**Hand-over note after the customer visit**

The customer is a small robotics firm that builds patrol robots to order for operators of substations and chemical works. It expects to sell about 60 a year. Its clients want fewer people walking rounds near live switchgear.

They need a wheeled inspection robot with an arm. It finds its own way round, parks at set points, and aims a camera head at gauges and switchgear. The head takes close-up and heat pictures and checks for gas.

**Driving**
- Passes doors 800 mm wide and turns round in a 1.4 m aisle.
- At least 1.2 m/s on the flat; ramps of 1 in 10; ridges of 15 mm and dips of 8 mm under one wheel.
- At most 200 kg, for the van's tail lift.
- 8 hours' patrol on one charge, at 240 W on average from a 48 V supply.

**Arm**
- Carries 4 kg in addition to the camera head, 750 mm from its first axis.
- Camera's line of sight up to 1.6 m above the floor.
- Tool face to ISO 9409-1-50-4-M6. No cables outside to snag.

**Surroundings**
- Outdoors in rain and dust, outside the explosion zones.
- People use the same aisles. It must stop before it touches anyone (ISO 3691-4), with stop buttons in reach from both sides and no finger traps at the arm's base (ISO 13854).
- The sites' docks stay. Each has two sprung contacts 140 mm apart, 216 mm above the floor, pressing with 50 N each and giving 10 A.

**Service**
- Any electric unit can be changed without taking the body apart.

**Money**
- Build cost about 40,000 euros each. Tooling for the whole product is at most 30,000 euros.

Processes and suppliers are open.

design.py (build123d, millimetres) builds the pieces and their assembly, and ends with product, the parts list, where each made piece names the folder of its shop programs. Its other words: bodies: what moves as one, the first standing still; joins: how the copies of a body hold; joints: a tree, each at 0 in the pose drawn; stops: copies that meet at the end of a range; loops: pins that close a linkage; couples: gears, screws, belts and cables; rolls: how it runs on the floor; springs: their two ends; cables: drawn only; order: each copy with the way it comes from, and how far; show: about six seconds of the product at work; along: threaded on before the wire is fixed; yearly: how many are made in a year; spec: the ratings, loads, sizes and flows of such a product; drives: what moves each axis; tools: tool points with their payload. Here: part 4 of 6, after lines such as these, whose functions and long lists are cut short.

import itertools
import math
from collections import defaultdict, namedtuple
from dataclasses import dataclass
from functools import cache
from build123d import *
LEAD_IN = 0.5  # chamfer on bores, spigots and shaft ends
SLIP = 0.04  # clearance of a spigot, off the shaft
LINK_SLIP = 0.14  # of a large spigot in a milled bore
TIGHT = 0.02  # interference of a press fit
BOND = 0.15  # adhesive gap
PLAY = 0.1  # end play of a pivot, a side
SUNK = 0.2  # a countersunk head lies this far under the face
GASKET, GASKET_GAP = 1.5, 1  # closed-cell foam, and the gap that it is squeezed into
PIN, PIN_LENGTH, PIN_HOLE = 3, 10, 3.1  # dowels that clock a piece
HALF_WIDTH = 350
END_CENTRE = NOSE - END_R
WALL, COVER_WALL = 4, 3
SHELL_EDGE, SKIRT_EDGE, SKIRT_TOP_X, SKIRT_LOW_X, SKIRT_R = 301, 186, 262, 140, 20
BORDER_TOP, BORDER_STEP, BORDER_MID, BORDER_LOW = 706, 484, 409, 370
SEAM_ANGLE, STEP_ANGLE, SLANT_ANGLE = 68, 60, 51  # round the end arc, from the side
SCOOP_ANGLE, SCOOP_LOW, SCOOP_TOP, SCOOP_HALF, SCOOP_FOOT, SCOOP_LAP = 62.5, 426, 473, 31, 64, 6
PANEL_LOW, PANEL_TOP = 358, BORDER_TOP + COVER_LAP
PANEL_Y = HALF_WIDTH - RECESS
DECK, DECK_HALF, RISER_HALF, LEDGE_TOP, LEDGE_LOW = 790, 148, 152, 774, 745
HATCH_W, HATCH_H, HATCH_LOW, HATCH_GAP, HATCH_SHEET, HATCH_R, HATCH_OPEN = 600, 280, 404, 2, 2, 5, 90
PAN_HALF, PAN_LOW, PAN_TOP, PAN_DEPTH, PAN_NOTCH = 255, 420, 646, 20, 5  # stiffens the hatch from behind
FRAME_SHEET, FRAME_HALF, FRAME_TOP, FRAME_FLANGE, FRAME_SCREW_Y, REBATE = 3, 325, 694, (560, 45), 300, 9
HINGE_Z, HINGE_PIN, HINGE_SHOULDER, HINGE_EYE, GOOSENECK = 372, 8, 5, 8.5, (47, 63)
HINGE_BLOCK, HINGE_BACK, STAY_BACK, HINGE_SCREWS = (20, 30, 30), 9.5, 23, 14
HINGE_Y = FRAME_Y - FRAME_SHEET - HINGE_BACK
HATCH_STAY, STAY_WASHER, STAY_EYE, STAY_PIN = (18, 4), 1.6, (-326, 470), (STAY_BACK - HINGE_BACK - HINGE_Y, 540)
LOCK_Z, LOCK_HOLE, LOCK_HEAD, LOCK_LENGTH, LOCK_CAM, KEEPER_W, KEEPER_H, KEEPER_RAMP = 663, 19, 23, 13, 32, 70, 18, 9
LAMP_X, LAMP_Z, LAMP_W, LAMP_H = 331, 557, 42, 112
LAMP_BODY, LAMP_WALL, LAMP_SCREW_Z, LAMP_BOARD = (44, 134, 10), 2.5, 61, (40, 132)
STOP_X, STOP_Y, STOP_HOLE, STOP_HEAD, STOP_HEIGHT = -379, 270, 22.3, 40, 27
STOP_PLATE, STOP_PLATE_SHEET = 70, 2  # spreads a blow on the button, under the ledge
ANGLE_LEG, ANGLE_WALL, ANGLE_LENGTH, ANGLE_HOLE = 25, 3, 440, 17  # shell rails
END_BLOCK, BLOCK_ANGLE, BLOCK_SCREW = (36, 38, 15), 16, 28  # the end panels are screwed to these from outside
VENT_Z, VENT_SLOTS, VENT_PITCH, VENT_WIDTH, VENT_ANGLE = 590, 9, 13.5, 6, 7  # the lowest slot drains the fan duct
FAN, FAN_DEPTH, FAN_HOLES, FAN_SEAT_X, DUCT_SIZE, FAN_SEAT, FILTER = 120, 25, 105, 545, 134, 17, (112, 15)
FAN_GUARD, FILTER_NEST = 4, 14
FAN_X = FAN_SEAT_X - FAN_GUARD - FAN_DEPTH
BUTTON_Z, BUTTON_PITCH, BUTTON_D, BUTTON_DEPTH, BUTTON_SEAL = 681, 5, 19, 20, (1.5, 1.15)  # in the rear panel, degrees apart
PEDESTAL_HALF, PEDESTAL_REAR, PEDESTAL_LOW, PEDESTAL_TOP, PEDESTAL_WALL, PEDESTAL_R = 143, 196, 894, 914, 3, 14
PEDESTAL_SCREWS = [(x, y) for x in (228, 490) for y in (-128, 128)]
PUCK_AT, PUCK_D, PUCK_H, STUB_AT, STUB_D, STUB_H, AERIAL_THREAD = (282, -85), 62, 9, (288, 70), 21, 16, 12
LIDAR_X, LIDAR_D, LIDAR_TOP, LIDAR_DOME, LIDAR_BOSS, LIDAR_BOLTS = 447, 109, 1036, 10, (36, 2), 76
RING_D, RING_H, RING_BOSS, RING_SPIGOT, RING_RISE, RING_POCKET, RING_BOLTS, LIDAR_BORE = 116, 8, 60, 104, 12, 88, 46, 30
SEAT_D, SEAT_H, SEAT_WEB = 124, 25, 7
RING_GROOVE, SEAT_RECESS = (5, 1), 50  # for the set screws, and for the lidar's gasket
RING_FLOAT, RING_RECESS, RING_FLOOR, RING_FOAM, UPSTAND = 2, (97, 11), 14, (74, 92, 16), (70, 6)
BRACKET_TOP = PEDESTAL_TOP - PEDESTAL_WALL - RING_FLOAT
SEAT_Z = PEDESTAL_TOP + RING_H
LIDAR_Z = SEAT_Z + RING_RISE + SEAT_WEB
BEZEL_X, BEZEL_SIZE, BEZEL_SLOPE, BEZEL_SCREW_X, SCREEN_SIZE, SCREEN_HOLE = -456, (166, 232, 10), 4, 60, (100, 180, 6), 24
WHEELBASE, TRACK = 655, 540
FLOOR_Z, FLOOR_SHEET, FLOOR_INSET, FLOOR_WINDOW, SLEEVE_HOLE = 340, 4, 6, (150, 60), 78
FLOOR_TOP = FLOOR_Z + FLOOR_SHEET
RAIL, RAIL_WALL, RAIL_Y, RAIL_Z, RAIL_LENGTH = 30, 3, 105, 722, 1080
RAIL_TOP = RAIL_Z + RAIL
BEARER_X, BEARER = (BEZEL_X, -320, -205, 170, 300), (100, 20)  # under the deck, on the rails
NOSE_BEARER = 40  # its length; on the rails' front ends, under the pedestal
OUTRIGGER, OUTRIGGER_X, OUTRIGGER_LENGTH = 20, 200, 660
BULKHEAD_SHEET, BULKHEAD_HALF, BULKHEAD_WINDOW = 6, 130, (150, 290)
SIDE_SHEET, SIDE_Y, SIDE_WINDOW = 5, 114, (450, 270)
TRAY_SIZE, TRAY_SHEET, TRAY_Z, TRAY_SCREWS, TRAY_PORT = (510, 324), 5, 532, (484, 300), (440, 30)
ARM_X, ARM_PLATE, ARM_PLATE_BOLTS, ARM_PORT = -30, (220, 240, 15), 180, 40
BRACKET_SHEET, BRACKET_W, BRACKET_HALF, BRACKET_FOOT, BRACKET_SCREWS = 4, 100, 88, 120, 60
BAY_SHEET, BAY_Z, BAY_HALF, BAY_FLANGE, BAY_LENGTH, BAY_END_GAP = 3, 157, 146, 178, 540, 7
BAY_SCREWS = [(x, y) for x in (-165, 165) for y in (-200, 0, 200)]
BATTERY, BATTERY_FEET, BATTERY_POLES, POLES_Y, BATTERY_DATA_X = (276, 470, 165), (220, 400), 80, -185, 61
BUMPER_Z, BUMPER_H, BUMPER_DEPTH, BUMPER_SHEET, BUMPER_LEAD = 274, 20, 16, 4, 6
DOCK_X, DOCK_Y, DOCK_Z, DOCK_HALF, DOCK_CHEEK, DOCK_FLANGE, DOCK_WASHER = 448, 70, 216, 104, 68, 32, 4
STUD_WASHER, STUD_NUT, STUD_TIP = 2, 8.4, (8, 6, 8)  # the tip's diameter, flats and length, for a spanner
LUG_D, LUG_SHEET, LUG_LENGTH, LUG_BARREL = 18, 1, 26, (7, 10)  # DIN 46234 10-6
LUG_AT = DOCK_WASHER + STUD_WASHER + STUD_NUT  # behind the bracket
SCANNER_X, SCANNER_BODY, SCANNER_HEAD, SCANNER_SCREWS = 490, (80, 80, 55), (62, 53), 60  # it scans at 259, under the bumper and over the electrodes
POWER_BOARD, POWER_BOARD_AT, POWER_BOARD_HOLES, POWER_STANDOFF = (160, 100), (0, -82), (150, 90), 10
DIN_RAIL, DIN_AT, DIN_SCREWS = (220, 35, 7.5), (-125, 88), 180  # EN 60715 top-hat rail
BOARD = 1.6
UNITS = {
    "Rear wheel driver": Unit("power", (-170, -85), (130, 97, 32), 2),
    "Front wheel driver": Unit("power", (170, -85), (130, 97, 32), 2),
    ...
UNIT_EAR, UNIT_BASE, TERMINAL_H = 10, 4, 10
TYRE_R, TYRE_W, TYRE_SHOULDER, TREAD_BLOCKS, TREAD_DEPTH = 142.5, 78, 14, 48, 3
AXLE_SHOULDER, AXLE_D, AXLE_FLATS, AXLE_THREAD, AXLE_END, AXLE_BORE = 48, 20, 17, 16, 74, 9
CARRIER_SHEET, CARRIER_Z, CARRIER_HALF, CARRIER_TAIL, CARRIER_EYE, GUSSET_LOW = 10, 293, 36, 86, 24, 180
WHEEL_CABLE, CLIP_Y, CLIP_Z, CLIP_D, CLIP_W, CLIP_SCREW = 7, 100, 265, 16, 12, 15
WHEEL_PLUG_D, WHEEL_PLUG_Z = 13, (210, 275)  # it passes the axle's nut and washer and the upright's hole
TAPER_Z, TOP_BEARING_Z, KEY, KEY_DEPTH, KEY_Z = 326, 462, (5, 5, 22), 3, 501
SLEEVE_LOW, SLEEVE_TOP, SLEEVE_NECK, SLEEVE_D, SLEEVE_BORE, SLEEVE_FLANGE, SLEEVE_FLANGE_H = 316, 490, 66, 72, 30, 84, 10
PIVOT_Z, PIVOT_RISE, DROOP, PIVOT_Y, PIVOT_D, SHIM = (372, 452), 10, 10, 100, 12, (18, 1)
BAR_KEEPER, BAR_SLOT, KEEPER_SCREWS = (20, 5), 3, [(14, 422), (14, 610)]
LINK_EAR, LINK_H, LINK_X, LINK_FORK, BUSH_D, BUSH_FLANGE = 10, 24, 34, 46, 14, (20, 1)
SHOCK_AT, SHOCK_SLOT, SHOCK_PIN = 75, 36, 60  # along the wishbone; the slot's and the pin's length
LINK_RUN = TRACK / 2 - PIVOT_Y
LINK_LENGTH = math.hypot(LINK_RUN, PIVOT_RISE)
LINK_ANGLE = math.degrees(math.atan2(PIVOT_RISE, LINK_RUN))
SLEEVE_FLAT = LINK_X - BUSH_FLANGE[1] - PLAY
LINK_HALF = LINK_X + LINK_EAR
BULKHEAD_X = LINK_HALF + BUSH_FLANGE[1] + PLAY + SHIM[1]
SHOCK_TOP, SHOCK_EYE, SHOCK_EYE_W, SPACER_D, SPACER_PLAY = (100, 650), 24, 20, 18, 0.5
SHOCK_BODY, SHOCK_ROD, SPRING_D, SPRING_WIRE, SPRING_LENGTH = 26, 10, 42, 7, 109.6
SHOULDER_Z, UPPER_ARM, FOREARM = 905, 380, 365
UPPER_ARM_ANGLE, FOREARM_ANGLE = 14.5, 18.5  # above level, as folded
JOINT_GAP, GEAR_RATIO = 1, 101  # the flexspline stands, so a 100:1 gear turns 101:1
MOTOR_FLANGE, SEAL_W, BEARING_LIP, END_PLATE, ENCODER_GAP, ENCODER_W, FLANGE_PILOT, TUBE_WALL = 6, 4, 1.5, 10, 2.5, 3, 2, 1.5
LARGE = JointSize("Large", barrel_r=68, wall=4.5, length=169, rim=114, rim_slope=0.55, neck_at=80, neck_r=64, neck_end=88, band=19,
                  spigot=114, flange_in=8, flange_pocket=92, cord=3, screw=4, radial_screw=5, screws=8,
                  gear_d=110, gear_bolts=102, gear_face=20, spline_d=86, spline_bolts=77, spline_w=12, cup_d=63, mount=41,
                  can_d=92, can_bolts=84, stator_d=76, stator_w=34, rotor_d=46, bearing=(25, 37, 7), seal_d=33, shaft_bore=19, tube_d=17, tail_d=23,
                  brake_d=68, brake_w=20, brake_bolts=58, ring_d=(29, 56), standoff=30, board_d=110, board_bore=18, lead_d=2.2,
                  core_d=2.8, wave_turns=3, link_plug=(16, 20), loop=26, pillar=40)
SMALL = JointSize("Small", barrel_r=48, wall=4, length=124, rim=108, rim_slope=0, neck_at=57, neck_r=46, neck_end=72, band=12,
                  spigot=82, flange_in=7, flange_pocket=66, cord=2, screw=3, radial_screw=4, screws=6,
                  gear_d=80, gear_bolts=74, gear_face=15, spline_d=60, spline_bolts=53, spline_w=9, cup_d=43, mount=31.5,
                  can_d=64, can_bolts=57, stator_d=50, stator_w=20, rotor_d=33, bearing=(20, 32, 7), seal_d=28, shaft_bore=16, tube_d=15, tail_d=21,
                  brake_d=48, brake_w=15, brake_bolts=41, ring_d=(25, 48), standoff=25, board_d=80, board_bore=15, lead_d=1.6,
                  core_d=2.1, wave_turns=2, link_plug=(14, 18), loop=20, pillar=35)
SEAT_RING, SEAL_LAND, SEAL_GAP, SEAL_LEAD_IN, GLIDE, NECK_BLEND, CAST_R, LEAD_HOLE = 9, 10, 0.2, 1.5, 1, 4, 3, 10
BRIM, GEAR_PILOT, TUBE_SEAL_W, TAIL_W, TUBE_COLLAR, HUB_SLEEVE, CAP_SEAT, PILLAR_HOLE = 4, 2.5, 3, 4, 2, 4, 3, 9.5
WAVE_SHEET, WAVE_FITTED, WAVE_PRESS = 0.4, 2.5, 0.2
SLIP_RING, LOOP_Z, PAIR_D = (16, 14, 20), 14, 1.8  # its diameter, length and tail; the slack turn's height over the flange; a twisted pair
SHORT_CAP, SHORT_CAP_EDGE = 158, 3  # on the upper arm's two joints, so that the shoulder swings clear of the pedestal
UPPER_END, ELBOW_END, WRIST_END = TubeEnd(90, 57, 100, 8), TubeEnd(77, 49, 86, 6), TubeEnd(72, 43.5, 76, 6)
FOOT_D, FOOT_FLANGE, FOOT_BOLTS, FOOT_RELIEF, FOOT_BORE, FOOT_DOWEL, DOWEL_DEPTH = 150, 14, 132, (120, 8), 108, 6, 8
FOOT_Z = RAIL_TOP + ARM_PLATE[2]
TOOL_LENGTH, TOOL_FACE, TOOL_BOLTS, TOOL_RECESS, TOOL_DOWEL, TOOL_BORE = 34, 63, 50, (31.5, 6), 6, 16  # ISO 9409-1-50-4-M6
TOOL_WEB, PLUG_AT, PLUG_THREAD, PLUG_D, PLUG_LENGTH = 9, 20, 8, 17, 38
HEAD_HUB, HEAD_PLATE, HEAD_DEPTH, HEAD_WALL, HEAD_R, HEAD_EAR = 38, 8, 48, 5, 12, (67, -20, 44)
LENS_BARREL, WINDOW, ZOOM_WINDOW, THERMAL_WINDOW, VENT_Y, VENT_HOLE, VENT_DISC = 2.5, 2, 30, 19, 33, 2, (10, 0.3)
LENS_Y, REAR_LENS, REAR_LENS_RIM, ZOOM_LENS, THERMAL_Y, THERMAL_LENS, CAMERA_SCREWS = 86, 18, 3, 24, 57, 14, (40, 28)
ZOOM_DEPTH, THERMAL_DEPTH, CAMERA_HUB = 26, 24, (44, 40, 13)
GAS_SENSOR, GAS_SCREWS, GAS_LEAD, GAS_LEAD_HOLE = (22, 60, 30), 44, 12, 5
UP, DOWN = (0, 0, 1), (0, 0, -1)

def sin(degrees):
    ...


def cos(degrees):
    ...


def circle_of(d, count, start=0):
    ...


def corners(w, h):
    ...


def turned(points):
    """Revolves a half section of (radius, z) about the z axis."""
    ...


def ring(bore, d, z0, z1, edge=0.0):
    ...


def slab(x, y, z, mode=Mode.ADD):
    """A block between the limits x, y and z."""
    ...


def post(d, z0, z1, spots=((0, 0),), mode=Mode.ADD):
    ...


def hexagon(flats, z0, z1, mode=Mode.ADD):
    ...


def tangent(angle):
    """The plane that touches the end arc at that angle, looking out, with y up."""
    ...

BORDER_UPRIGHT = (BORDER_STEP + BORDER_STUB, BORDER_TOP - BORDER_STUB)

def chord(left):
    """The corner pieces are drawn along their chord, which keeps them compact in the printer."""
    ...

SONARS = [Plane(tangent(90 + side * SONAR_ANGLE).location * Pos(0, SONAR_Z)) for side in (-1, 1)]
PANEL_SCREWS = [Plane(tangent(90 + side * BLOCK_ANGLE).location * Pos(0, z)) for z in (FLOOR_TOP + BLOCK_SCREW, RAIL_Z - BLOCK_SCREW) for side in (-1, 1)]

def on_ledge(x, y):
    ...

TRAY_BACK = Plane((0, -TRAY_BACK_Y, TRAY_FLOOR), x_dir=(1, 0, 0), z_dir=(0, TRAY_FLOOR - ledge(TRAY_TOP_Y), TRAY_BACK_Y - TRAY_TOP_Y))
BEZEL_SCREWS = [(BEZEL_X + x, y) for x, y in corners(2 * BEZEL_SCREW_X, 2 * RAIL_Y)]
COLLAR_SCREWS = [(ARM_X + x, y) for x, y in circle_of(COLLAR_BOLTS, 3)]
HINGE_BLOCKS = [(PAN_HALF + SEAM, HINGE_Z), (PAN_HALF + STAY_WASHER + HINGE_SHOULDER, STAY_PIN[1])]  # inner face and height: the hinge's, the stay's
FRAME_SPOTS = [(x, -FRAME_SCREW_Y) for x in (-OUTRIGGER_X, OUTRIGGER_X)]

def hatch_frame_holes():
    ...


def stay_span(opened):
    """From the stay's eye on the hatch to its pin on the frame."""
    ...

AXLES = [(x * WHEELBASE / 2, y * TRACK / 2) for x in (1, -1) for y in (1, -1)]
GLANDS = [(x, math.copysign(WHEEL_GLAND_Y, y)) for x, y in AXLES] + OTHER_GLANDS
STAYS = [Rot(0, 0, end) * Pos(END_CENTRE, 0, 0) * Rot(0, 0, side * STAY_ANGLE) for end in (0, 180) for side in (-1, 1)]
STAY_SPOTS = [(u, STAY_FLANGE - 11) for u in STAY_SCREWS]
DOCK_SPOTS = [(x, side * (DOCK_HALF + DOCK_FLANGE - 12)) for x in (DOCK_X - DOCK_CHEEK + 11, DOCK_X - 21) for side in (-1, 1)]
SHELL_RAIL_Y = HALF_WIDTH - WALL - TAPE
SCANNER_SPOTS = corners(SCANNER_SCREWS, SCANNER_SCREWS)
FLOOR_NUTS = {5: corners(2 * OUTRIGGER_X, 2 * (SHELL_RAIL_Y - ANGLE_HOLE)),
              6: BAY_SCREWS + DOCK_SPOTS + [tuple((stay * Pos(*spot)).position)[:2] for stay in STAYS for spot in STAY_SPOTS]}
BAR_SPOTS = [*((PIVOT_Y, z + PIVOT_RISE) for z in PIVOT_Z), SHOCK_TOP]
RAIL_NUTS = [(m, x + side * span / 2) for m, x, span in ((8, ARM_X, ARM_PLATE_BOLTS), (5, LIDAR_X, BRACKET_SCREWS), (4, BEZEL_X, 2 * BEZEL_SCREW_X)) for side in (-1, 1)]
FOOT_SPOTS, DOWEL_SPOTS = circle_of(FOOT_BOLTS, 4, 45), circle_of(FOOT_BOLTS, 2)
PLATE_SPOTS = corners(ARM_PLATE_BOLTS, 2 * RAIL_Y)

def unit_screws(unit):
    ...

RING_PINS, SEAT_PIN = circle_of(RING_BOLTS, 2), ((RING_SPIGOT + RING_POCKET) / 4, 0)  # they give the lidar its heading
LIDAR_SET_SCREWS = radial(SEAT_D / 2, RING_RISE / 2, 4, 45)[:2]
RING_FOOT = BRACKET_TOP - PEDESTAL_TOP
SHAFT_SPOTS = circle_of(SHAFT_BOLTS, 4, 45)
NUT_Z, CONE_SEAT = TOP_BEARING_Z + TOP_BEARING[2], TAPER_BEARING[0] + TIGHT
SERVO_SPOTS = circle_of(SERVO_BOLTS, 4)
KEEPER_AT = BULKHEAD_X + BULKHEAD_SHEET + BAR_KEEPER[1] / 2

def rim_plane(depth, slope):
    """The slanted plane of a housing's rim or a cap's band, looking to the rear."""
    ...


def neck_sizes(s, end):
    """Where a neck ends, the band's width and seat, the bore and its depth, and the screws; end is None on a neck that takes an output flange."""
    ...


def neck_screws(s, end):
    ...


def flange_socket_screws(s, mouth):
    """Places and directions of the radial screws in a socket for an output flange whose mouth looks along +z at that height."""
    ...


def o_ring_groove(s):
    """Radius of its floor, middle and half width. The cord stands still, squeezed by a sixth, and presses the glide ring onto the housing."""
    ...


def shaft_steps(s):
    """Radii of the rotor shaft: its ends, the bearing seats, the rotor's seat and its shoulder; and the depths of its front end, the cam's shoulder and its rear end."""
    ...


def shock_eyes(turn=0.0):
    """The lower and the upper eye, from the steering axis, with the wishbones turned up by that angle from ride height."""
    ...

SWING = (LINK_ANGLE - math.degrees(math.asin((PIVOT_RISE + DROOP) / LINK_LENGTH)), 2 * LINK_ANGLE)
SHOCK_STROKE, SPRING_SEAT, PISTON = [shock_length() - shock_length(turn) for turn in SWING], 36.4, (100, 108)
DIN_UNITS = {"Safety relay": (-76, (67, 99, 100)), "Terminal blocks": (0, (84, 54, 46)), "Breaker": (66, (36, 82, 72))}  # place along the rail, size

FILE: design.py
@cache
def make_brake_hub(s):
    end = shaft_steps(s)[0][0]
    with BuildPart() as hub:
        hexagon(2 * end + 4, -s.brake - 9, -s.brake - 1)
        post(2 * end + SLIP, -s.brake - 9, -s.brake, mode=Mode.SUBTRACT)
    return hub.part


@cache
def make_brake_disc(s):
    """It floats on the hub's hexagon, and finds the middle of its gap."""
    with BuildPart() as disc:
        post(s.brake_bolts - 6, -s.brake - 6, -s.brake - 3)
        hexagon(2 * shaft_steps(s)[0][0] + 4 + PLAY, -s.brake - 6, -s.brake, Mode.SUBTRACT)
    return disc.part


@cache
def make_wave_washer(s):
    """Three waves; it bears on the bearing's outer ring."""
    # its nested turns are drawn as one, squeezed to their gap
    thick = s.wave_turns * WAVE_SHEET
    rise = (WAVE_FITTED + WAVE_PRESS - thick) / 2
    rims = [Edge.make_spline([(r * cos(angle), r * sin(angle), rise * (1 - cos(3 * angle))) for angle in range(0, 360, 15)], periodic=True, parameters=list(range(25)))
            for r in (s.bearing[1] / 2 - 3, s.bearing[1] / 2 - 0.25)]
    with BuildPart() as washer:
        add(Solid.extrude(Face.make_surface_from_curves(*rims), (0, 0, thick)))
    return washer.part


@cache
def make_glide_ring(s):
    land, half = s.spigot + 2 * SEAL_GAP, o_ring_groove(s)[2] - PLAY
    with BuildPart() as glide:
        ring(land - 2 * GLIDE, land, -half, half, 0.2)
    return glide.part


@cache
def make_cable_plug(d, length):
    """Both halves, mated."""
    with BuildPart() as plug:
        ring(0, d, 0, length, 2)
    return plug.part


@cache
def make_slip_ring():
    """Its tail is bonded into the last joint's cable tube."""
    # the rotor inside it, which its leads keep from turning, is not drawn
    (d, length, reach), tail = SLIP_RING, (SMALL.tube_d - LINK_SLIP) / 2 - TUBE_WALL
    with BuildPart() as capsule:
        turned([(0, -reach), (tail, -reach, LEAD_IN), (tail, 0), (d / 2, 0), (d / 2, length, 1), (0, length)])
    return capsule.part


@cache
def make_o_ring(s):
    with BuildPart() as o_ring:
        Torus(o_ring_groove(s)[0] + s.cord / 2, s.cord / 2)
    return o_ring.part


@cache
def make_tool_plug():
    with BuildPart() as plug:
        turned([(0, -12), (PLUG_THREAD / 2, -12), (PLUG_THREAD / 2, 0), (PLUG_D / 2, 0), (PLUG_D / 2, PLUG_LENGTH - 16), (PLUG_D / 2 - 1, PLUG_LENGTH - 14), (PLUG_D / 2 - 1, PLUG_LENGTH, 1.5), (0, PLUG_LENGTH)])
    return plug.part


@cache
def make_camera(lens, span, height, depth):
    """z = 0 lies on the inside of the housing's front wall."""
    with BuildPart() as camera:
        slab((-span / 2 - 4, span / 2 + 4), (-height / 2, height / 2), (-depth, 0))
        turned([(0, 0), (lens / 2, 0), (lens / 2, LENS_BARREL, LEAD_IN), (lens / 2 - 2, LENS_BARREL), (lens / 2 - 3, LENS_BARREL - 1), (0, LENS_BARREL - 1)])
        post(3, -7, 0, [(-span / 2, 0), (span / 2, 0)], Mode.SUBTRACT)
    return camera.part


@cache
def make_camera_hub():
    with BuildPart() as hub:
        with BuildSketch():
            RectangleRounded(*CAMERA_HUB[:2], 3)
        extrude(amount=-CAMERA_HUB[2])
    return hub.part


@cache
def make_rear_camera():
    with BuildPart() as camera:
        turned([(0, -1), (REAR_LENS / 2 - TIGHT, -1, 1), (REAR_LENS / 2 - TIGHT, HEAD_PLATE), (REAR_LENS / 2 + 3, HEAD_PLATE), (REAR_LENS / 2 + 3, HEAD_PLATE + 4), (0, HEAD_PLATE + 4)])
    return camera.part


@cache
def make_gas_sensor():
    width, height, depth = GAS_SENSOR
    with BuildPart() as sensor:
        with BuildSketch():
            RectangleRounded(width, height, 4)
        extrude(amount=depth)
        post(14, depth - 2, depth, mode=Mode.SUBTRACT)
        post(3, 0, 8, [(0, -GAS_SCREWS / 2), (0, GAS_SCREWS / 2)], Mode.SUBTRACT)
    return sensor.part


# ================================================================ where each copy goes, what holds it, and in which order
# Every screw and nut with a metal thread is set with medium threadlocker.
PLACES, BODIES = defaultdict(list), defaultdict(list, frame=[])
JOINS, JOINTS, LOOPS, STOPS, COUPLES, DRIVES, SPRINGS, ORDER = [], [], [], [], [], [], [], []
X, Y, Z = (1, 0, 0), (0, 1, 0), UP
HALF_TURN = Rot(0, 0, 180)


def frame(origin, z, x=None):
    return Plane(origin, x_dir=x, z_dir=z).location


def spot(place, *point):
    return [round(v, 3) for v in (place * Pos(*point)).position]


def way(place, direction):
    return [round(v, 6) for v in (place * Pos(*direction)).position - place.position]


def put(name, place, body="frame"):
    PLACES[name].append(place)
    BODIES[body].append(copy := f"{name}-{len(PLACES[name])}")
    return copy


def join(kind, copy, *others):
    JOINS.extend([copy, other, kind] for other in others)


def step(copies, place=None, direction=None, travel=0):
    """Copies come in from that direction, which is given in the place's own axes."""
    copies = [copies] if isinstance(copies, str) else list(copies)
    return {"put": copies, "from": way(place, direction), "travel": travel} if place is not None else {"put": copies}


def group(name, steps):
    ORDER.append({"group": name, "steps": steps})
    return "@" + name


def screws(kind, m, length, place, points, direction, body="frame"):
    """Screws whose heads bear at the points and look in that direction; they go in at one step."""
    sunk = Pos(0, 0, -SUNK * (kind == "Countersunk"))
    name = f"{kind} screw {'' if kind == 'Tapping' else 'M'}{m}x{length}"
    return step([put(name, place * frame(point, direction) * sunk, body) for point in points], place, direction, length + 5)


def at_height(spots, z):
    return [(x, y, z) for x, y in spots]


def banded(name, place, seat, radial_screws, m, length, owner, body):
    """A row of radial screws and the elastic band that covers them."""
    steps = [screws("Countersunk", m, length, place, [at], tuple(-v for v in along), body) for at, along in radial_screws]
    band = put(name, place * seat, body)
    join("press", band, owner)  # it is stretched on and holds by its own tension
    return [*steps, {"put": [band], "in_place": "opened"}]


def hinge(name, on, moves, at, axis, **more):
    JOINTS.append({"name": name, "type": "hinge", "on": on, "moves": moves, "at": at, "axis": axis, **more})


HERE = Location()
SIDES = {"near": HERE, "far": HALF_TURN}
CORNERS = {name: Pos(x, y) * Rot(0, 0, 0 if y > 0 else 180) for name, (x, y) in zip(("front left", "front right", "rear left", "rear right"), AXLES)}
END_BLOCKS = [[frame(seat.origin - seat.z_dir * (WALL + PLAY) - Vector(0, 0, sense * BLOCK_SCREW), seat.x_dir * -sense, seat.z_dir) for seat in row]
              for row, sense in ((PANEL_SCREWS[:2], 1), (PANEL_SCREWS[2:], -1))]
TRAYS = {tray: side * frame((0, -SIDE_Y - SIDE_SHEET, TRAY_Z), (0, -1, 0), X) for tray, side in zip(("power", "control"), SIDES.values())}


def lay_frame():
    """TIG welded in a jig, then powder coated."""
    floor = put("Floor", HERE)
    bulkheads = [put("Bulkhead", Pos(axle * WHEELBASE / 2 + side * (BULKHEAD_X + BULKHEAD_SHEET / 2), 0)) for axle in (-1, 1) for side in (-1, 1)]
    walls = [put("Side wall", tray * Pos(0, 0, -SIDE_SHEET)) for tray in TRAYS.values()]
    outriggers = [put("Outrigger", Pos(x, 0, RAIL_Z - OUTRIGGER / 2) * Rot(0, 180, 90)) for x in (-OUTRIGGER_X, OUTRIGGER_X)]
    rails = [put("Top rail", Pos(0, y, RAIL_Z + RAIL / 2)) for y in (-RAIL_Y, RAIL_Y)]
    gussets = [put("Bulkhead gusset", corner * frame((0, (BULKHEAD_WINDOW[0] - TRACK) / 2, FLOOR_TOP), Y, (-1, 0, 0))) for corner in CORNERS.values()]
    join("weld", floor, *bulkheads, *gussets, *walls)
    for gusset, (x, _) in zip(gussets, AXLES):
        join("weld", gusset, *(bulkheads[2:] if x > 0 else bulkheads[:2]))
    for wall, rail in zip(walls, rails):
        join("weld", wall, *bulkheads[1:3], *outriggers, rail)
        join("weld", rail, *bulkheads)
    gaiters = [put("Gaiter", Pos(x, y, FLOOR_TOP)) for x, y in AXLES]
    trim, seal = put("Window trim", HERE), put("Floor seal", HERE)
    join("glue", floor, *gaiters, trim, seal)
    glands = [put("Cable gland", Pos(x, y, FLOOR_TOP)) for x, y in GLANDS]
    low_blocks, high_blocks = ([put("End block", end * place) for end in SIDES.values() for place in row] for row in END_BLOCKS)
    join("weld", floor, *low_blocks)
    join("weld", rails[0], high_blocks[0], high_blocks[3])
    join("weld", rails[1], high_blocks[1], high_blocks[2])
    on_top, under = [], [put(f"Rivet nut M{m}", frame((x, y, FLOOR_Z), DOWN)) for m, spots in FLOOR_NUTS.items() for x, y in spots]
    join("crimp", floor, *under)
    for rail, outrigger, side in zip(rails, outriggers, (-1, 1)):
        in_rail = [put(f"Rivet nut M{m}", Pos(x, side * RAIL_Y, RAIL_TOP)) for m, x in RAIL_NUTS]
        in_outrigger = [put("Rivet nut M5", frame((side * OUTRIGGER_X, k * FRAME_SCREW_Y, RAIL_Z - OUTRIGGER), DOWN)) for k in (-1, 1)]
        bearers = [put("Deck bearer", Pos(x, side * RAIL_Y, RAIL_TOP)) for x in BEARER_X] + [put("Nose bearer", Pos((RAIL_LENGTH - NOSE_BEARER) / 2, side * RAIL_Y, RAIL_TOP))]
        join("crimp", rail, *in_rail)
        join("crimp", outrigger, *in_outrigger)
        join("glue", rail, *bearers)
        on_top += in_rail + bearers
        under += in_outrigger
    return [step(floor), step(bulkheads, HERE, Z, 50), step(gussets, HERE, Z, 400), step(walls, HERE, Z, 400), step(outriggers, HERE, Z, 50), step(rails, HERE, Z, 50), step(low_blocks, HERE, Z, 20), step(high_blocks, HERE, DOWN, 20),
            step(on_top, HERE, Z, 20), step(under, HERE, DOWN, 20), step([*gaiters, trim], HERE, Z, 20), step(glands, HERE, Z, 20), {"put": [seal], "in_place": "wound"}]


def lay_wishbone(name, corner, z, body, shock):
    """A wishbone and its bushes; the upper one also carries the shock absorber."""
    along = corner * Pos(0, 0, z) * Rot(-LINK_ANGLE, 0, 0)
    across = lambda x, run, sense=1: along * frame((x, -run, 0), (sense, 0, 0), (0, -1, 0))
    wishbone = put("Wishbone", along, body)
    steps = [step(wishbone)]
    for side in (-1, 1):
        bushes = [put("Bush", across(side * LINK_X, 0, -side), body), put("Bush", across(side * LINK_HALF, LINK_LENGTH, side), body)]
        join("press", wishbone, *bushes)
        steps += [step(bushes[0], corner, (-side, 0, 0), 15), step(bushes[1], corner, (side, 0, 0), 15)]
    if shock:
        steps += lay_shock(name, corner, across(LINK_HALF - SHOCK_PIN, SHOCK_AT), body)
    return [step(group(body, steps), corner, Y, 300)]


def lay_pivot_bars(corner):
    """They go in from the robot's end, through shims and spacers."""
    out = (math.copysign(1, corner.position.X * corner.position.Y), 0, 0)
    on_bar = lambda x, z, along: corner * frame((x * along[0], -LINK_RUN, z), along, Y)
    rings = [put(name, on_bar(x, z, along)) for along in (X, (-1, 0, 0))
             for name, x, spots in (("Shim", BULKHEAD_X - SHIM[1], BAR_SPOTS[:2]), ("Shock spacer", SHOCK_EYE_W / 2 + SPACER_PLAY, BAR_SPOTS[2:])) for _, z in spots]
    keeper = corner * frame((out[0] * KEEPER_AT, -LINK_RUN, 0), X, Y)
    return [step(rings, corner, Y, 60), step([put("Pivot bar", on_bar(0, z, out)) for _, z in BAR_SPOTS], corner, out, 110), step(put("Bar keeper", keeper), corner, Y, 30),
            screws("Cap", 5, 12, keeper, at_height(KEEPER_SCREWS, out[0] * BAR_KEEPER[1] / 2), (0, 0, out[0]))]


def lay_shock(name, corner, pin, arms):
    low, high = shock_eyes()
    place, rod, barrel = corner * frame(low, high - low, X), f"{name} shock rod", f"{name} shock body"
    unit = [put("Shock rod", place, rod), put("Shock body", place, barrel), put("Shock spring", place * Pos(0, 0, SPRING_SEAT), rod)]
    steps = [step(unit, corner, Z, 40), step(put("Shock pin", pin, arms), pin, Z, SHOCK_PIN + 20)]
    hinge(f"{name} shock eye", "frame", barrel, spot(corner, *high), way(corner, X))
    JOINTS.append({"name": f"{name} shock", "type": "slide", "on": barrel, "moves": rod, "at": spot(place, 0, 0, PISTON[0]), "axis": way(place, Z), "range": [round(v, 2) for v in SHOCK_STROKE]})
    LOOPS.append({"between": [rod, arms], "at": spot(corner, *low), "axis": way(corner, X)})
    SPRINGS.append({"copy": unit[2], "from": [rod, spot(place, 0, 0, SPRING_SEAT)], "to": [barrel, spot(place, 0, 0, SPRING_SEAT + SPRING_LENGTH)]})
    return steps


def lay_corner(name, corner):
    upper, lower, post_body, carrier, wheel = (f"{name} {part}" for part in ("upper wishbone", "lower wishbone", "sleeve", "carrier", "wheel"))
    hinge(f"{name} suspension", "frame", upper, spot(corner, 0, -LINK_RUN, PIVOT_Z[1] + PIVOT_RISE), way(corner, X), range=[round(v, 2) for v in SWING])
    hinge(f"{name} lower pivot", "frame", lower, spot(corner, 0, -LINK_RUN, PIVOT_Z[0] + PIVOT_RISE), way(corner, X))
    hinge(f"{name} trunnion", upper, post_body, spot(corner, 0, 0, PIVOT_Z[1]), way(corner, X))
    LOOPS.append({"between": [lower, post_body], "at": spot(corner, 0, 0, PIVOT_Z[0]), "axis": way(corner, X)})
    hinge(f"{name} steering", post_body, carrier, spot(corner, 0, 0, TAPER_Z), Z, range=[-90, 90])
    hinge(f"{name} wheel", carrier, wheel, spot(corner, 0, 0, TYRE_R), Y)
    steps = lay_wishbone(name, corner, PIVOT_Z[0], lower, False) + lay_wishbone(name, corner, PIVOT_Z[1], upper, True) + lay_pivot_bars(corner)

    sleeve, shaft, key = put("Steering sleeve", corner, post_body), put("Steering shaft", corner, carrier), put("Key", corner, carrier)
    taper = [put("Taper bearing cone", corner * Pos(0, 0, TAPER_Z), carrier), put("Taper bearing cup", corner * Pos(0, 0, TAPER_Z), post_body)]
    ball = [put("Steering bearing inner", corner * Pos(0, 0, TOP_BEARING_Z), carrier), put("Steering bearing outer", corner * Pos(0, 0, TOP_BEARING_Z), post_body)]
    seal, nut = put("Steering seal", corner * Pos(0, 0, SLEEVE_LOW + 1), post_body), put("Lock nut", corner * Pos(0, 0, NUT_Z), carrier)
    servo = [put("Steering servo", corner, post_body), put("Steering servo output", corner, carrier)]
    join("press", sleeve, seal)
    join("press", shaft, taper[0], key)  # the key is only tapped into its seat, where the servo's hub keeps it
    DRIVES.append({"joint": f"{name} steering", "by": servo, "rated": 28, "peak": 50, "speed": 90})
    trunnions = {side: [corner * frame((side * SLEEVE_FLAT, 0, z), (side, 0, 0)) for z in PIVOT_Z] for side in (-1, 1)}
    inserts = [step([put("Trunnion insert", place, post_body) for place in places], corner, (side, 0, 0), 20) for side, places in trunnions.items()]
    unit = group(f"{name} steering unit", [step(sleeve), *inserts, step(taper, corner, DOWN, 35), step(seal, corner, DOWN, 15), step(shaft, corner, DOWN, 210), step(ball, corner, Z, 60),
                                           step(nut, corner, Z, 50), step(key, corner, X, 10), step(servo, corner, Z, 40), screws("Cap", 5, 16, corner, at_height(SERVO_SPOTS, SLEEVE_TOP + 8), Z, post_body)])
    steps.append(step(unit, corner, Z, 450))
    steps += [step([put("Trunnion screw", place, post_body) for place in places], corner, (side, 0, 0), 35) for side, places in trunnions.items()]

    plate = put("Carrier plate", corner * Pos(0, 0, CARRIER_Z), carrier)
    upright = put("Carrier upright", corner * frame((0, -AXLE_SHOULDER, TYRE_R), (0, -1, 0), X), carrier)
    gusset = put("Carrier gusset", corner * frame((CARRIER_SHEET / 2, -AXLE_SHOULDER - CARRIER_SHEET, CARRIER_Z), (-1, 0, 0), (0, -1, 0)), carrier)
    join("weld", upright, plate, gusset)
    join("weld", gusset, plate)
    steps += [step(group(carrier, [step(plate), step(upright, corner, DOWN, 20), step(gusset, corner, (0, -1, 0), 40)]), corner, DOWN, 20),
              screws("Countersunk", 6, 20, corner, at_height(SHAFT_SPOTS, CARRIER_Z), DOWN, carrier)]

    hub, inboard = corner * frame((0, 0, TYRE_R), Y, X), corner * frame((0, -AXLE_SHOULDER - CARRIER_SHEET, TYRE_R), (0, -1, 0), X)
    motor = [put("Hub stator", hub, carrier), put("Hub shell", hub, wheel), put("Tyre", hub, wheel), put("Rim ring", hub, wheel), put("Rim ring", hub * Rot(180, 0, 0), wheel)]
    DRIVES.append({"joint": f"{name} wheel", "by": motor[:2], "rated": 22, "peak": 50, "speed": 600, "brake": True})
    clip = corner * Pos(0, -CLIP_Y, CLIP_Z)
    strap, connector = put("Cable clip", clip, carrier), put("Wheel connector", corner * Pos(0, -CLIP_Y, WHEEL_PLUG_Z[0]), carrier)
    join("clamp", strap, connector)
    return [*steps, step(motor, corner, Y, 100), step(put("Axle washer", inboard, carrier), inboard, Z, 20), step(put("Axle nut", inboard * Pos(0, 0, 3), carrier), inboard, Z, 20),
            step(group(f"{name} connector", [step(connector), step(strap, clip, Z, 25)]), clip, X, 20), screws("Cap", 5, 10, clip, [(CLIP_D / 2 + PLAY, CLIP_SCREW, 0)], X, carrier)]


def lay_tray(tray, place):
    face = place * Pos(0, 0, TRAY_SHEET)
    steps = [step(put(f"{tray.capitalize()} tray", place))]
    for name, unit in UNITS.items():
        if unit.tray == tray:
            steps += [step(put(name.removeprefix("Second ").capitalize(), face * Pos(*unit.at)), face, Z, 20), screws("Cap", 4, 8, face * Pos(*unit.at), at_height(unit_screws(unit), UNIT_BASE), Z)]
    if tray == "power":
        board, din, spots = face * Pos(*POWER_BOARD_AT), face * Pos(*DIN_AT), corners(*POWER_BOARD_HOLES)
        rail, clipped = put("DIN rail", din), [put(name, din * Pos(x, 0)) for name, (x, _) in DIN_UNITS.items()]
        join("snap", rail, *clipped)
        steps += [step([put("Standoff M3x10", board * Pos(*p)) for p in spots], face, Z, 15), step(put("Power board", board * Pos(0, 0, POWER_STANDOFF)), face, Z, 20),
                  screws("Cap", 3, 8, board, at_height(spots, POWER_STANDOFF + BOARD), Z), step(rail, face, Z, 20),
                  screws("Cap", 4, 6, din, [(side * DIN_SCREWS / 2, 0, 1) for side in (-1, 1)], Z), step(clipped, face, Z, 20)]
    return [step(group(f"{tray} tray", steps), place, Z, 250), screws("Cap", 5, 10, face, at_height(corners(*TRAY_SCREWS), 0), Z)]


def lay_top_of_frame():
    base, bracket = Pos(ARM_X, 0, RAIL_TOP), Pos(LIDAR_X, 0)
    plate, foot = put("Arm plate", base), put("Arm foot", Pos(ARM_X, 0, FOOT_Z))
    dowels = [put("Dowel pin", Pos(ARM_X + x, y, FOOT_Z - DOWEL_DEPTH)) for x, y in DOWEL_SPOTS]  # shut in between plate and foot
    hat, bush = put("Lidar bracket", bracket), put("Cable bush", bracket * Pos(0, 0, BRACKET_TOP - BRACKET_SHEET))
    join("press", hat, bush)  # rubber, pushed in by hand
    footed = group("arm plate", [step(plate), step(dowels, HERE, Z, 20), step(foot, HERE, Z, 20), screws("Cap", 8, 30, base, at_height(FOOT_SPOTS, 0), DOWN)])
    return [step(footed, HERE, Z, 40), screws("Cap", 8, 30, base, at_height(PLATE_SPOTS, ARM_PLATE[2]), Z),
            step(group("lidar bracket", [step(hat), step(bush, HERE, DOWN, 20)]), HERE, Z, 20), screws("Cap", 5, 16, bracket, at_height(corners(BRACKET_SCREWS, 2 * RAIL_Y), RAIL_TOP + BRACKET_SHEET), Z),
            step([put("Standoff M4x40", Pos(x, y, RAIL_TOP)) for x, y in BEZEL_SCREWS], HERE, Z, 20)]


def lay_underside():
    battery, seal = put("Battery", Pos(0, 0, BAY_Z + BAY_SHEET)), put("Pole seal", HERE)
    join("glue", battery, seal)
    bay = group("battery bay", [step(put("Battery bay", HERE)), step(battery, HERE, Z, 195), step(seal, HERE, Z, 20), screws("Cap", 6, 12, HERE, at_height(corners(*BATTERY_FEET), BAY_Z), DOWN)])
    dock = [step(put("Dock bracket", HERE))]
    for y in (-DOCK_Y, DOCK_Y):
        front, back = frame((DOCK_X, y, DOCK_Z), X), frame((DOCK_X - BRACKET_SHEET, y, DOCK_Z), (-1, 0, 0), UP)
        stack = (("Insulating washer", 0), ("Washer M10", DOCK_WASHER), ("Nut M10", DOCK_WASHER + STUD_WASHER),
                 ("Cable lug", LUG_AT), ("Washer M10", LUG_AT + LUG_SHEET), ("Nut M10", LUG_AT + LUG_SHEET + STUD_WASHER))
        dock += [step(put("Electrode holder", front), front, Z, 15), step(put("Electrode", front), front, Z, 125), *(step(put(name, back * Pos(0, 0, z)), back, Z, 45) for name, z in stack)]
    scanners = [end * Pos(SCANNER_X, 0, FLOOR_Z) for end in SIDES.values()]
    return [step(bay, HERE, DOWN, 30), screws("Cap", 6, 16, HERE, at_height(BAY_SCREWS, FLOOR_Z - BAY_SHEET), DOWN),
            step([put("Safety scanner", place) for place in scanners], HERE, DOWN, 30), *(screws("Cap", 5, 12, place, at_height(SCANNER_SPOTS, FLOOR_SHEET), Z) for place in scanners),
            step(group("dock", dock), HERE, DOWN, 30), screws("Cap", 6, 16, HERE, at_height(DOCK_SPOTS, FLOOR_Z - BRACKET_SHEET), DOWN)]


def lay_bumpers():
    steps, drop = [], FLOOR_Z - SHELL_EDGE + 2
    for name, end, places in (("front", HERE, STAYS[:2]), ("rear", HALF_TURN, STAYS[2:])):
        rail, web, edge = (put(f"Bumper {part}", end * Pos(END_CENTRE, 0)) for part in ("rail", "web", "edge"))
        stays = [put("Bumper stay", p) for p in places]
        join("weld", rail, web, *stays)  # the web in stitches of 25 every 75, so that the rail keeps its curve
        join("weld", web, *stays)
        join("glue", rail, edge)
        bumper = group(f"{name} bumper", [step(rail), step(web, HERE, DOWN, 20), step(stays, HERE, Z, 40), step(edge, end, X, 200)])
        steps += [{"put": [bumper], "path": [way(end, (drop / 2, 0, -drop)), way(end, (250, 0, 0))]}, *(screws("Cap", 6, 16, p, at_height(STAY_SPOTS, FLOOR_Z - BUMPER_SHEET), DOWN) for p in places)]
    return steps

LAMPS = [side * frame((x, -PANEL_Y, LAMP_Z), (0, -1, 0), X) for side in SIDES.values() for x in (-LAMP_X, LAMP_X)]


def lay_hatch(name, side, panel):
    """The hatch is hung in its frame on the bench; the frame is then taped into the panel, with shims in the gap."""
    inside, outside = (lambda copies: step(copies, side, Y, 80)), (lambda copies: step(copies, side, (0, -1, 0), 30))
    door, plug, lock = f"{name} hatch", f"{name} lock", side * frame((0, -PANEL_Y, LOCK_Z), (0, -1, 0), X)
    surround, tape, seal, keeper = (put(piece, side) for piece in ("Hatch frame", "Frame tape", "Hatch seal", "Lock keeper"))
    hatch, pan, unit = put("Hatch", side, door), put("Hatch pan", side, door), [put("Lock barrel", lock, door), put("Lock plug", lock, plug)]
    join("glue", surround, tape, seal, keeper)
    join("glue", tape, panel)
    join("glue", hatch, pan)
    hinge(door, "frame", door, spot(side, 0, -HINGE_Y, HINGE_Z), way(side, X), range=[0, HATCH_OPEN], after={plug: 90}, holds_by="hand")
    hinge(plug, door, plug, spot(lock, 0, 0, 0), way(lock, Z), range=[0, 90], holds_by=unit)
    blocks, hung = [], []
    for hand, sense in (("left", -1), ("right", 1)):
        body, eye = f"{door} {hand} stay", side * frame((sense * PAN_HALF, *STAY_EYE), (sense, 0, 0), Z)
        pivot, upper = (side * frame((sense * x, -HINGE_Y, z), (-sense, 0, 0), (0, 0, sense)) for x, z in HINGE_BLOCKS)
        middle = sense * (PAN_HALF + STAY_WASHER + HINGE_SHOULDER / 2)
        stay, pin = put("Hatch stay", side * frame((middle - HATCH_STAY[1] / 2, *STAY_EYE), X, stay_span(0)), body), put("Hinge screw", upper * Pos(0, STAY_BACK - HINGE_BACK))
        blocks += [put("Hinge block", pivot), put("Hinge block", upper)]
        hung += [step(put("Hinge screw", pivot), pivot, Z, 20), inside(put("Washer M6", eye, door)), inside(stay), step(pin, upper, Z, 20),
                 step(put("Hinge screw", eye * Pos(0, 0, STAY_WASHER), door), eye, Z, 16), step(put("Nut M6", eye * frame((0, 0, -HATCH_SHEET), DOWN, X), door), eye, DOWN, 20)]
        hinge(body, door, body, spot(side, middle, *STAY_EYE), way(side, X))
        LOOPS.append({"between": [body, "frame"], "type": "slot", "at": spot(side, middle, *STAY_PIN), "axis": way(side, X), "along": way(side, stay_span(0).normalized())})
        STOPS.append({"joint": door, "at": HATCH_OPEN, "between": [stay, pin]})
    return group(door, [step(surround), inside([*blocks, keeper]), screws("Countersunk", 4, 12, side, [hole.at for hole in hatch_frame_holes()], (0, -1, 0)), inside(pan), *hung,
                        outside([seal, tape]), outside(hatch), step(unit, lock, Z, 35), step(put("Lock barrel nut", lock * Pos(0, 0, -HATCH_SHEET - 4), door), lock, DOWN, 30),
                        step(put("Lock cam", lock, plug), lock, DOWN, 10), screws("Cap", 4, 8, lock, [(0, 0, -LOCK_LENGTH - 3)], DOWN, plug)])


def lay_side(name, side, lamps):
    """Bonded in a jig. Top cover, end panels and bumpers stay on when it comes off: two screws from below, two through the open hatch, the lamps' plugs, then 6 down and straight out."""
    inward = lambda copies, travel=30: step(copies, side, Y, travel)
    panel, shell = put("Side panel", side), put("Lower shell", side)
    stepped, arcs = ([put(f"Border {part} {hand}", side * chord(hand == "left")) for hand in ("right", "left")] for part in ("step", "arc"))
    strips = [put("Lower border strip", side * Pos(0, -HALF_WIDTH, BORDER_LOW)), put("Upper border strip", side * Pos(0, -HALF_WIDTH, BORDER_TOP) * Rot(0, 180, 0))]
    seam, middle = tangent(SEAM_ANGLE), sum(BORDER_UPRIGHT) / 2
    uprights = [put("Border upright", side * frame((sense * seam.origin.X, seam.origin.Y, middle), (-sense * seam.x_dir.X, -seam.x_dir.Y, 0), (0, 0, sense))) for sense in (1, -1)]
    scoops, reflectors = ([put(f"Corner {part} {hand}", side) for hand in ("right", "left")] for part in ("scoop", "reflector"))
    rail, tape = (put(piece, side * Pos(0, -SHELL_RAIL_Y, FLOOR_Z) * Rot(0, 180, 0)) for piece in ("Shell rail", "Rail tape"))
    join("glue", panel, *stepped, *arcs, *strips, *uprights)
    join("glue", shell, *stepped, strips[0], *scoops)
    join("glue", tape, shell, rail)
    for arc, upright, corner in zip(arcs, uprights, stepped):
        join("glue", upright, arc, corner)
        join("glue", arc, strips[1])
    corners_in = [step(copy, side, (-sense * sin(SCOOP_ANGLE), cos(SCOOP_ANGLE), 0), 60) for pair in (stepped, scoops) for copy, sense in zip(pair, (1, -1))]
    steps = [step(shell), *corners_in, inward(strips[0]), inward(panel, 250), step(uprights, side, Z, 230), step(arcs, side, Z, 40), step(strips[1], side, Z, 40),
             inward(tape), inward(rail), inward(lay_hatch(name, side, panel), 60)]
    for scoop, reflector, sense in zip(scoops, reflectors, (1, -1)):
        join("glue", scoop, reflector)
        steps.append(step(reflector, side, (sense * sin(SCOOP_ANGLE), -cos(SCOOP_ANGLE), 0), 20))
    for lamp in lamps:
        lens, back = put("Lamp lens", lamp), -WALL - BOND - LAMP_BODY[2] - BOARD
        join("glue", lens, panel)
        steps += [inward(lens), inward(put("Lamp board", lamp * Pos(0, 0, back))), screws("Tapping", 2.9, 9.5, lamp, [(0, y, back) for y in (-LAMP_SCREW_Z, LAMP_SCREW_Z)], DOWN)]
    return [{"put": [group(f"{name} side", steps)], "path": [[0, 0, BORDER_TOP - PANEL_TOP - 1], way(side, (0, -300, 0))]},
            screws("Cap", 5, 16, side, [(x, ANGLE_HOLE - SHELL_RAIL_Y, FLOOR_Z - ANGLE_WALL) for x in (-OUTRIGGER_X, OUTRIGGER_X)], DOWN),
            *({"put": [put("Cap screw M5x16", side * frame((x, y, RAIL_Z - OUTRIGGER - FRAME_SHEET), DOWN))],  # handed in at the open end
               "path": [way(side, move) for move in ((0, 0, -25), (0, 70, 0), (1.25 * x, 0, 0), (0, 200, 0), (x, 0, 0))]} for x, y in FRAME_SPOTS)]


def lay_end(name, end, piece, switches=(), exhaust=False):
    """A fan blows toward its struts: the front one into the body, the rear one out of it."""
    behind = lambda copies: step(copies, end, (-1, 0, 0), 50)
    panel, seal, duct, fan = put(piece, end), put("End seal", end), put("Fan duct", end * Pos(0, 0, VENT_Z)), end * frame((FAN_X, 0, VENT_Z), X, Y)
    facing = Pos(0, 0, FAN_DEPTH) * Rot(180, 0, 0) if exhaust else HERE
    blower = group(f"{name} fan", [step(duct), behind(put("Filter mat", fan * Pos(0, 0, FAN_DEPTH + FAN_GUARD + FILTER_NEST - FILTER[1]))), behind(put("Fan guard", fan * Pos(0, 0, FAN_DEPTH))),
                                   behind(put("Fan", fan * facing)), screws("Tapping", 3.5, 38, fan, at_height(corners(FAN_HOLES, FAN_HOLES), 0), DOWN)])
    sonars = [put("Ultrasonic sensor", end * plane.location) for plane in SONARS]
    join("glue", panel, duct, seal, *sonars)
    steps = [step(panel), behind(blower), step(seal, end, Z, 10), *(step(sonar, end * plane.location, Z, 35) for sonar, plane in zip(sonars, SONARS))]
    for switch, seat, *_ in switches:
        steps += [step(put("Button seal", end * seat), end * seat, Z, 10), step(put(switch, end * seat * Pos(0, 0, BUTTON_SEAL[1])), end * seat, Z, 40),
                  step(put("Button nut", end * seat * frame((0, 0, -WALL - BOND), DOWN, Y)), end * seat, DOWN, 35)]
    return [step(group(f"{name} panel", steps), end, X, 120), *(screws("Countersunk", 4, 10, end * seat.location, [(0, 0, 0)], Z) for seat in PANEL_SCREWS)]


STOP_BUTTONS = [on_ledge(STOP_X, side * STOP_Y).location for side in (-1, 1)]


def lay_deck():
    cover, under = put("Top cover", HERE), DECK - COVER_WALL
    insets = [put("Ledge inset", side * TRAY_BACK.location) for side in SIDES.values()]
    base, seat, hood = Pos(LIDAR_X, 0, PEDESTAL_TOP), Pos(LIDAR_X, 0, SEAT_Z), put("Pedestal", HERE)
    gaskets, ring_gasket = [put(f"{name} gasket", Pos(x, 0, DECK)) for name, x in (("Pedestal", 0), ("Collar", ARM_X), ("Bezel", BEZEL_X))], put("Lidar ring gasket", base)
    join("glue", cover, *insets, *gaskets)
    join("glue", hood, ring_gasket)
    pedestal = [step(hood), step(ring_gasket, HERE, Z, 10)]
    for name, at in (("Satellite aerial", PUCK_AT), ("Radio aerial", STUB_AT)):
        pedestal += [step(put(name, Pos(*at, PEDESTAL_LOW)), HERE, Z, 20), step(put("Aerial nut", frame((*at, PEDESTAL_LOW - PEDESTAL_WALL), DOWN, X)), HERE, DOWN, 20)]
    steps = [step(cover), step(insets + gaskets, HERE, Z, 30), step(group("pedestal", pedestal), HERE, Z, 20), screws("Tapping", 3.5, 16, HERE, at_height(PEDESTAL_SCREWS, under), DOWN),
             step(put("Arm collar", Pos(ARM_X, 0, DECK)), HERE, Z, 20), screws("Tapping", 2.9, 9.5, HERE, at_height(COLLAR_SCREWS, under), DOWN)]
    for button in STOP_BUTTONS:
        plate = button * Pos(0, 0, -COVER_WALL - STOP_PLATE_SHEET)
        steps += [step([put("Stop button body", button), put("Stop button head", button)], button, Z, 50), step(put("Stop plate", plate), button, DOWN, 45),
                  step(put("Stop button nut", plate * Pos(0, 0, -6)), button, DOWN, 45)]
    bezel, screen = put("Screen bezel", Pos(BEZEL_X, 0, DECK)), put("Screen", Pos(BEZEL_X, 0, DECK + BEZEL_SIZE[2] - SCREEN_SIZE[2]))
    join("glue", bezel, screen)  # a double-sided gasket tape
    lidar_ring, cup, pad = put("Lidar ring", base), put("Lidar seat", seat), put("Lidar gasket", Pos(LIDAR_X, 0, LIDAR_Z - GASKET_GAP))
    pins = [put("Clocking pin", base * Pos(*at)) for at in (*at_height(RING_PINS, RING_FOOT - BRACKET_SHEET), (*SEAT_PIN, RING_H + RING_RISE + 4 - PIN_LENGTH))]
    join("press", lidar_ring, *pins)
    join("glue", cup, pad)
    lidar = group("lidar", [step(cup), step(pad, HERE, Z, 20), step([put("Lidar body", Pos(LIDAR_X, 0, LIDAR_Z)), put("Lidar window", Pos(LIDAR_X, 0, LIDAR_Z + 7))], HERE, Z, 20),
                            screws("Cap", 4, 12, seat, at_height(circle_of(LIDAR_BOLTS, 4), RING_RISE), DOWN)])
    set_screws = [seat * frame(at, tuple(-v for v in along)) * Pos(0, 0, 8 - RING_GROOVE[1] - (SEAT_D - RING_SPIGOT + LINK_SLIP) / 2) for at, along in LIDAR_SET_SCREWS]
    return [step(group("top cover", steps), HERE, Z, 230), step(bezel, HERE, Z, 20), screws("Cap", 4, 12, HERE, at_height(BEZEL_SCREWS, DECK + BEZEL_SIZE[2] - 5), Z), step(screen, HERE, Z, 20),
            step(group("lidar ring", [step(lidar_ring), step(pins[:2], HERE, DOWN, 10), step(pins[2], HERE, Z, 10)]), HERE, Z, 30),
            screws("Cap", 4, 25, base, at_height(circle_of(RING_BOLTS, 4, 45), RING_FLOOR), Z), step(lidar, HERE, Z, 25),
            *(step(put("Set screw M4x8", place), place, Z, 15) for place in set_screws)]


# ---------------------------------------------------------------- arm
UPPER_WAY = Vector(-cos(UPPER_ARM_ANGLE), 0, sin(UPPER_ARM_ANGLE))
FORE_WAY = Vector(cos(FOREARM_ANGLE), 0, sin(FOREARM_ANGLE))
J1 = frame((ARM_X, 0, SHOULDER_Z - LARGE.neck_at), DOWN, Y)
J2 = frame((ARM_X, LARGE.neck_end + JOINT_GAP, SHOULDER_Z), (0, -1, 0), UPPER_WAY)
J3 = J2 * Pos(UPPER_ARM, 0) * HALF_TURN
ELBOW = frame(J3.position - Vector(0, LARGE.neck_end + JOINT_GAP, 0), Y, FORE_WAY)
J4 = ELBOW * Pos(FOREARM, 0, SMALL.neck_at) * HALF_TURN
J5 = frame(J4.position + Vector(0, SMALL.neck_end + JOINT_GAP, SMALL.neck_at), UP, (0, -1, 0))
J6 = frame(J5.position + Vector(0, SMALL.neck_at, SMALL.neck_end + JOINT_GAP), Y, DOWN)
TOOL = frame(J6.position + Vector(0, TOOL_LENGTH, 0), Y, (-1, 0, 0))
TOOL_FLANGE = TOOL * Rot(0, 180, 0)
ELBOW_STRAIGHT = 180 - UPPER_ARM_ANGLE - FOREARM_ANGLE
MID_PLUG = J2 * frame((UPPER_END.at, 0, -LARGE.neck_at), X)  # where the shoulder's and the elbow's leads meet

# place: of the housing; clock: the x axis of the output flange; housed, output: their bodies
# The ranges are the joints' own; the controller keeps the arm clear of itself, the deck and the lidar.
# A large joint's rated torque is its motor's, 2 Nm x 101 x 0.67. Its high-torque gear may carry 140 Nm on average and 204 Nm at peak;
# the gear's full life is for 87 Nm, about what the arm and its camera head ask at full reach.
Axis6 = namedtuple("Axis6", "name size place housing end housed output clock range rated peak speed")
ARM = [
    Axis6("base", LARGE, J1, "Shoulder housing", None, "shoulder", "frame", X, (-175, 175), 135, 160, 150),
    Axis6("shoulder", LARGE, J2, "Arm housing", UPPER_END, "upper arm", "shoulder", X, (-85 - UPPER_ARM_ANGLE, 265 - UPPER_ARM_ANGLE), 135, 160, 150),
    Axis6("elbow", LARGE, J3, "Arm housing", UPPER_END, "upper arm", "forearm", FORE_WAY, (ELBOW_STRAIGHT - 160, ELBOW_STRAIGHT + 160), 110, 160, 180),
    Axis6("wrist 1", SMALL, J4, "Forearm housing", WRIST_END, "forearm", "wrist 1", X, (-175, 175), 20, 30, 230),
    Axis6("wrist 2", SMALL, J5, "Wrist housing", None, "wrist 1", "wrist 2", (-1, 0, 0), (-175, 175), 20, 30, 230),
    Axis6("flange", SMALL, J6, "Wrist housing", None, "wrist 2", "tool", X, (-360, 360), 20, 30, 230),
]

# Each harness leaves its cable tube in one slack turn, whose x points the way it goes on; its connector lies loose at the end of the turn.
LOOPS_OF_SLACK = {axis.name: frame(axis.place.position, way(axis.place, Z), onward) * Pos(0, 0, LOOP_Z)
                  for axis, onward in zip(ARM, (X, way(J1, DOWN), FORE_WAY, way(J5, DOWN), way(J6, DOWN)))}


def lay_joint(axis):
    """Builds one joint aside, with its harness; gives its group and its housing."""
    s, place, fixed, output, spinning = axis.size, axis.place, axis.housed, axis.output, f"{axis.name} rotor"
    turning = frame(place.position, way(place, Z), axis.clock)
    part = lambda name, depth=0.0, body=fixed, at=place: put(f"{s.name} {name}", at * Pos(0, 0, -depth), body)
    front, rear = (lambda copies, travel=30: step(copies, place, Z, travel)), (lambda copies, travel=30: step(copies, place, DOWN, travel))
    lengths = {"Large": (35, 16), "Small": (30, 12)}[s.name]  # of the screws through gear and flange
    posts = lambda name, spots: [put(name, place * frame((x, y, -s.brake), DOWN, (x, y, 0)) * Rot(0, 0, 30), fixed) for x, y in spots]
    short = axis.end is UPPER_END

    can, stator, seal, plate = part("motor housing"), part("stator"), part("shaft seal", s.mount + SEAL_W), part("end plate")
    shaft, rotor = part("rotor shaft", body=spinning), part("rotor", body=spinning)
    bearings = [[part("bearing inner", depth + s.bearing[2], spinning), part("bearing outer", depth + s.bearing[2])] for depth in (s.front_bearing, s.rear_bearing)]
    washer = part("wave washer", s.rear_bearing + s.bearing[2] + WAVE_FITTED)
    brake = [part("brake"), part("brake disc", body=spinning), part("brake hub", body=spinning)]
    hub, motor_ring = part("encoder hub", body=spinning), part("motor encoder ring", s.rings, spinning)
    tail = [part(f"tail bearing {side}", s.rings - ENCODER_W - 1, body) for side, body in (("inner", output), ("outer", spinning))]
    gear = [part("flexspline"), part("roller outer ring"), part("roller inner ring", body=output), part("circular spline", body=output, at=turning), part("wave generator", body=spinning)]
    tube_seal = part("tube seal", shaft_steps(s)[1][0], spinning)
    join("glue", can, stator)
    join("press", can, seal)
    join("press", gear[4], tube_seal)
    join("glue", shaft, rotor, hub, brake[2], gear[4])  # retaining compound
    join("glue", hub, motor_ring, tail[1])
    join("press", shaft, bearings[0][0], bearings[1][0])
    spindle = group(spinning, [step(shaft), rear(rotor, 80), front(bearings[0], 60), rear(bearings[1], 50)])
    encoder = group(f"{axis.name} encoder", [step(hub), rear(tail), rear(motor_ring)])
    drive = group(f"{axis.name} drive", [
        step(can), front(seal), rear(stator, 50), rear(spindle, 100), rear(washer, 50), rear(plate, 50), screws("Cap", 3, 16, place, at_height(s.plate_spots, -s.brake), DOWN, fixed),
        rear(posts(f"Standoff M3x{s.standoff}", s.post_spots), 20), rear(brake, 45),
        screws("Cap", 3, 25, place, at_height(s.brake_spots, -s.brake - s.brake_w), DOWN, fixed), rear(encoder), front(gear, 50), front(tube_seal)])

    housing = put(axis.housing, place, fixed)
    flange, tube = part("output flange", body=output, at=turning), part("cable tube", body=output)
    pin = put("Diamond pin", turning * Pos(*s.pin_spot, -PIN_LENGTH) * Rot(0, 0, s.pin_at), output)
    o_ring, glide = part("O-ring", s.flange_in / 2, output), part("glide ring", s.flange_in / 2, output)
    if axis.name in LOOPS_OF_SLACK:
        plug = part("link connector", body=output, at=LOOPS_OF_SLACK[axis.name] * frame((-s.link_plug[1] / 2, -s.loop, 0), X))
    else:
        plug = put("Slip ring", place * Pos(0, 0, TUBE_COLLAR), output)
        join("glue", tube, plug)
    over_board = place * Pos(0, 0, -s.board) * Rot(180, 0, 0)
    output_ring, board, grommet = part("output encoder ring", s.rings, output), part("driver board", at=over_board), part("board grommet", s.board + BOARD)
    cap, disc = put("Short cap", place, fixed) if short else part("cap"), part("cover disc", SHORT_CAP if short else s.length)
    gasket = part("cap gasket", at=place * rim_plane(s.rim, s.rim_slope).location)
    join("glue", flange, pin)  # retaining compound
    join("glue", tube, flange)
    join("glue", tube, tail[0], output_ring)  # a weak retaining compound, which lets go when the flange is drawn
    join("press", board, grommet)  # rubber, pushed in by hand
    join("glue", housing, gasket)
    join("glue", cap, disc)  # self-adhesive, and peeled off to reach the cap's screws
    flanged = group(f"{axis.name} flange", [step(flange), front(pin), front(tube, s.length), {"put": [o_ring], "in_place": "opened"}, {"put": [glide], "in_place": "opened"}])
    steps = [step(housing), front(drive, s.length), screws("Cap", s.screw, lengths[0], place, at_height(circle_of(s.gear_bolts, s.screws, 180 / s.screws), -s.gear_face), Z, fixed),
             front(flanged, s.length), screws("Cap", s.screw, lengths[1], turning, at_height(s.spline_spots, 0), Z, output), front(plug), rear(output_ring),
             rear(posts(f"Cap pillar M4x{s.pillar}", s.pillar_spots), 20), rear(board), screws("Cap", 3, 8, place, at_height(s.post_spots, -s.board - BOARD), DOWN, fixed), rear(grommet), rear(gasket, 100)]
    if s is LARGE:
        band = put("Cap band", place, fixed)
        join("glue", cap, band)
        steps.append(rear(group(f"{axis.name} cap", [step(cap), front(band, 100)]), 100))
    else:
        steps.append(rear(cap))
    steps += [screws("Cap", 4, 8, place, at_height(s.pillar_spots, -s.cap_foot - CAP_SEAT), DOWN, fixed), rear(disc)]

    carried = axis in ARM[:2]  # the first two joints turn their own housings
    raised = {"after": {"shoulder": 75, "elbow": 60}} if axis is ARM[0] else {}  # the folded arm would swing into the lidar
    hinge(axis.name, *((output, fixed) if carried else (fixed, output)), spot(place, 0, 0, -s.gear_face), way(place, DOWN if carried else Z), range=list(axis.range), **raised)
    hinge(spinning, fixed, spinning, spot(place, 0, 0, -s.stator), way(place, Z))
    COUPLES.append({"follows": spinning, "drive": axis.name, "ratio": GEAR_RATIO, "between": [gear[4], gear[0 if carried else 3]], "unit": True})
    DRIVES.append({"joint": axis.name, "by": [stator, rotor], "rated": axis.rated, "peak": axis.peak, "speed": axis.speed, "brake": True})
    return group(f"{axis.name} joint", steps), housing


def neck_band(axis, housing, name):
    at, band, _, _, _, m, _ = neck_sizes(axis.size, axis.end)
    length = 16 if m == 5 else 10 if axis.end is WRIST_END else 12
    return banded(name, axis.place, frame((at - band, 0, -axis.size.neck_at), X), neck_screws(axis.size, axis.end), m, length, housing, axis.housed)


def socket_band(s, place, mouth, owner, body):
    return banded(f"{s.name} band", place, Pos(0, 0, mouth - s.band), flange_socket_screws(s, mouth), s.radial_screw, 16 if s is LARGE else 12, owner, body)
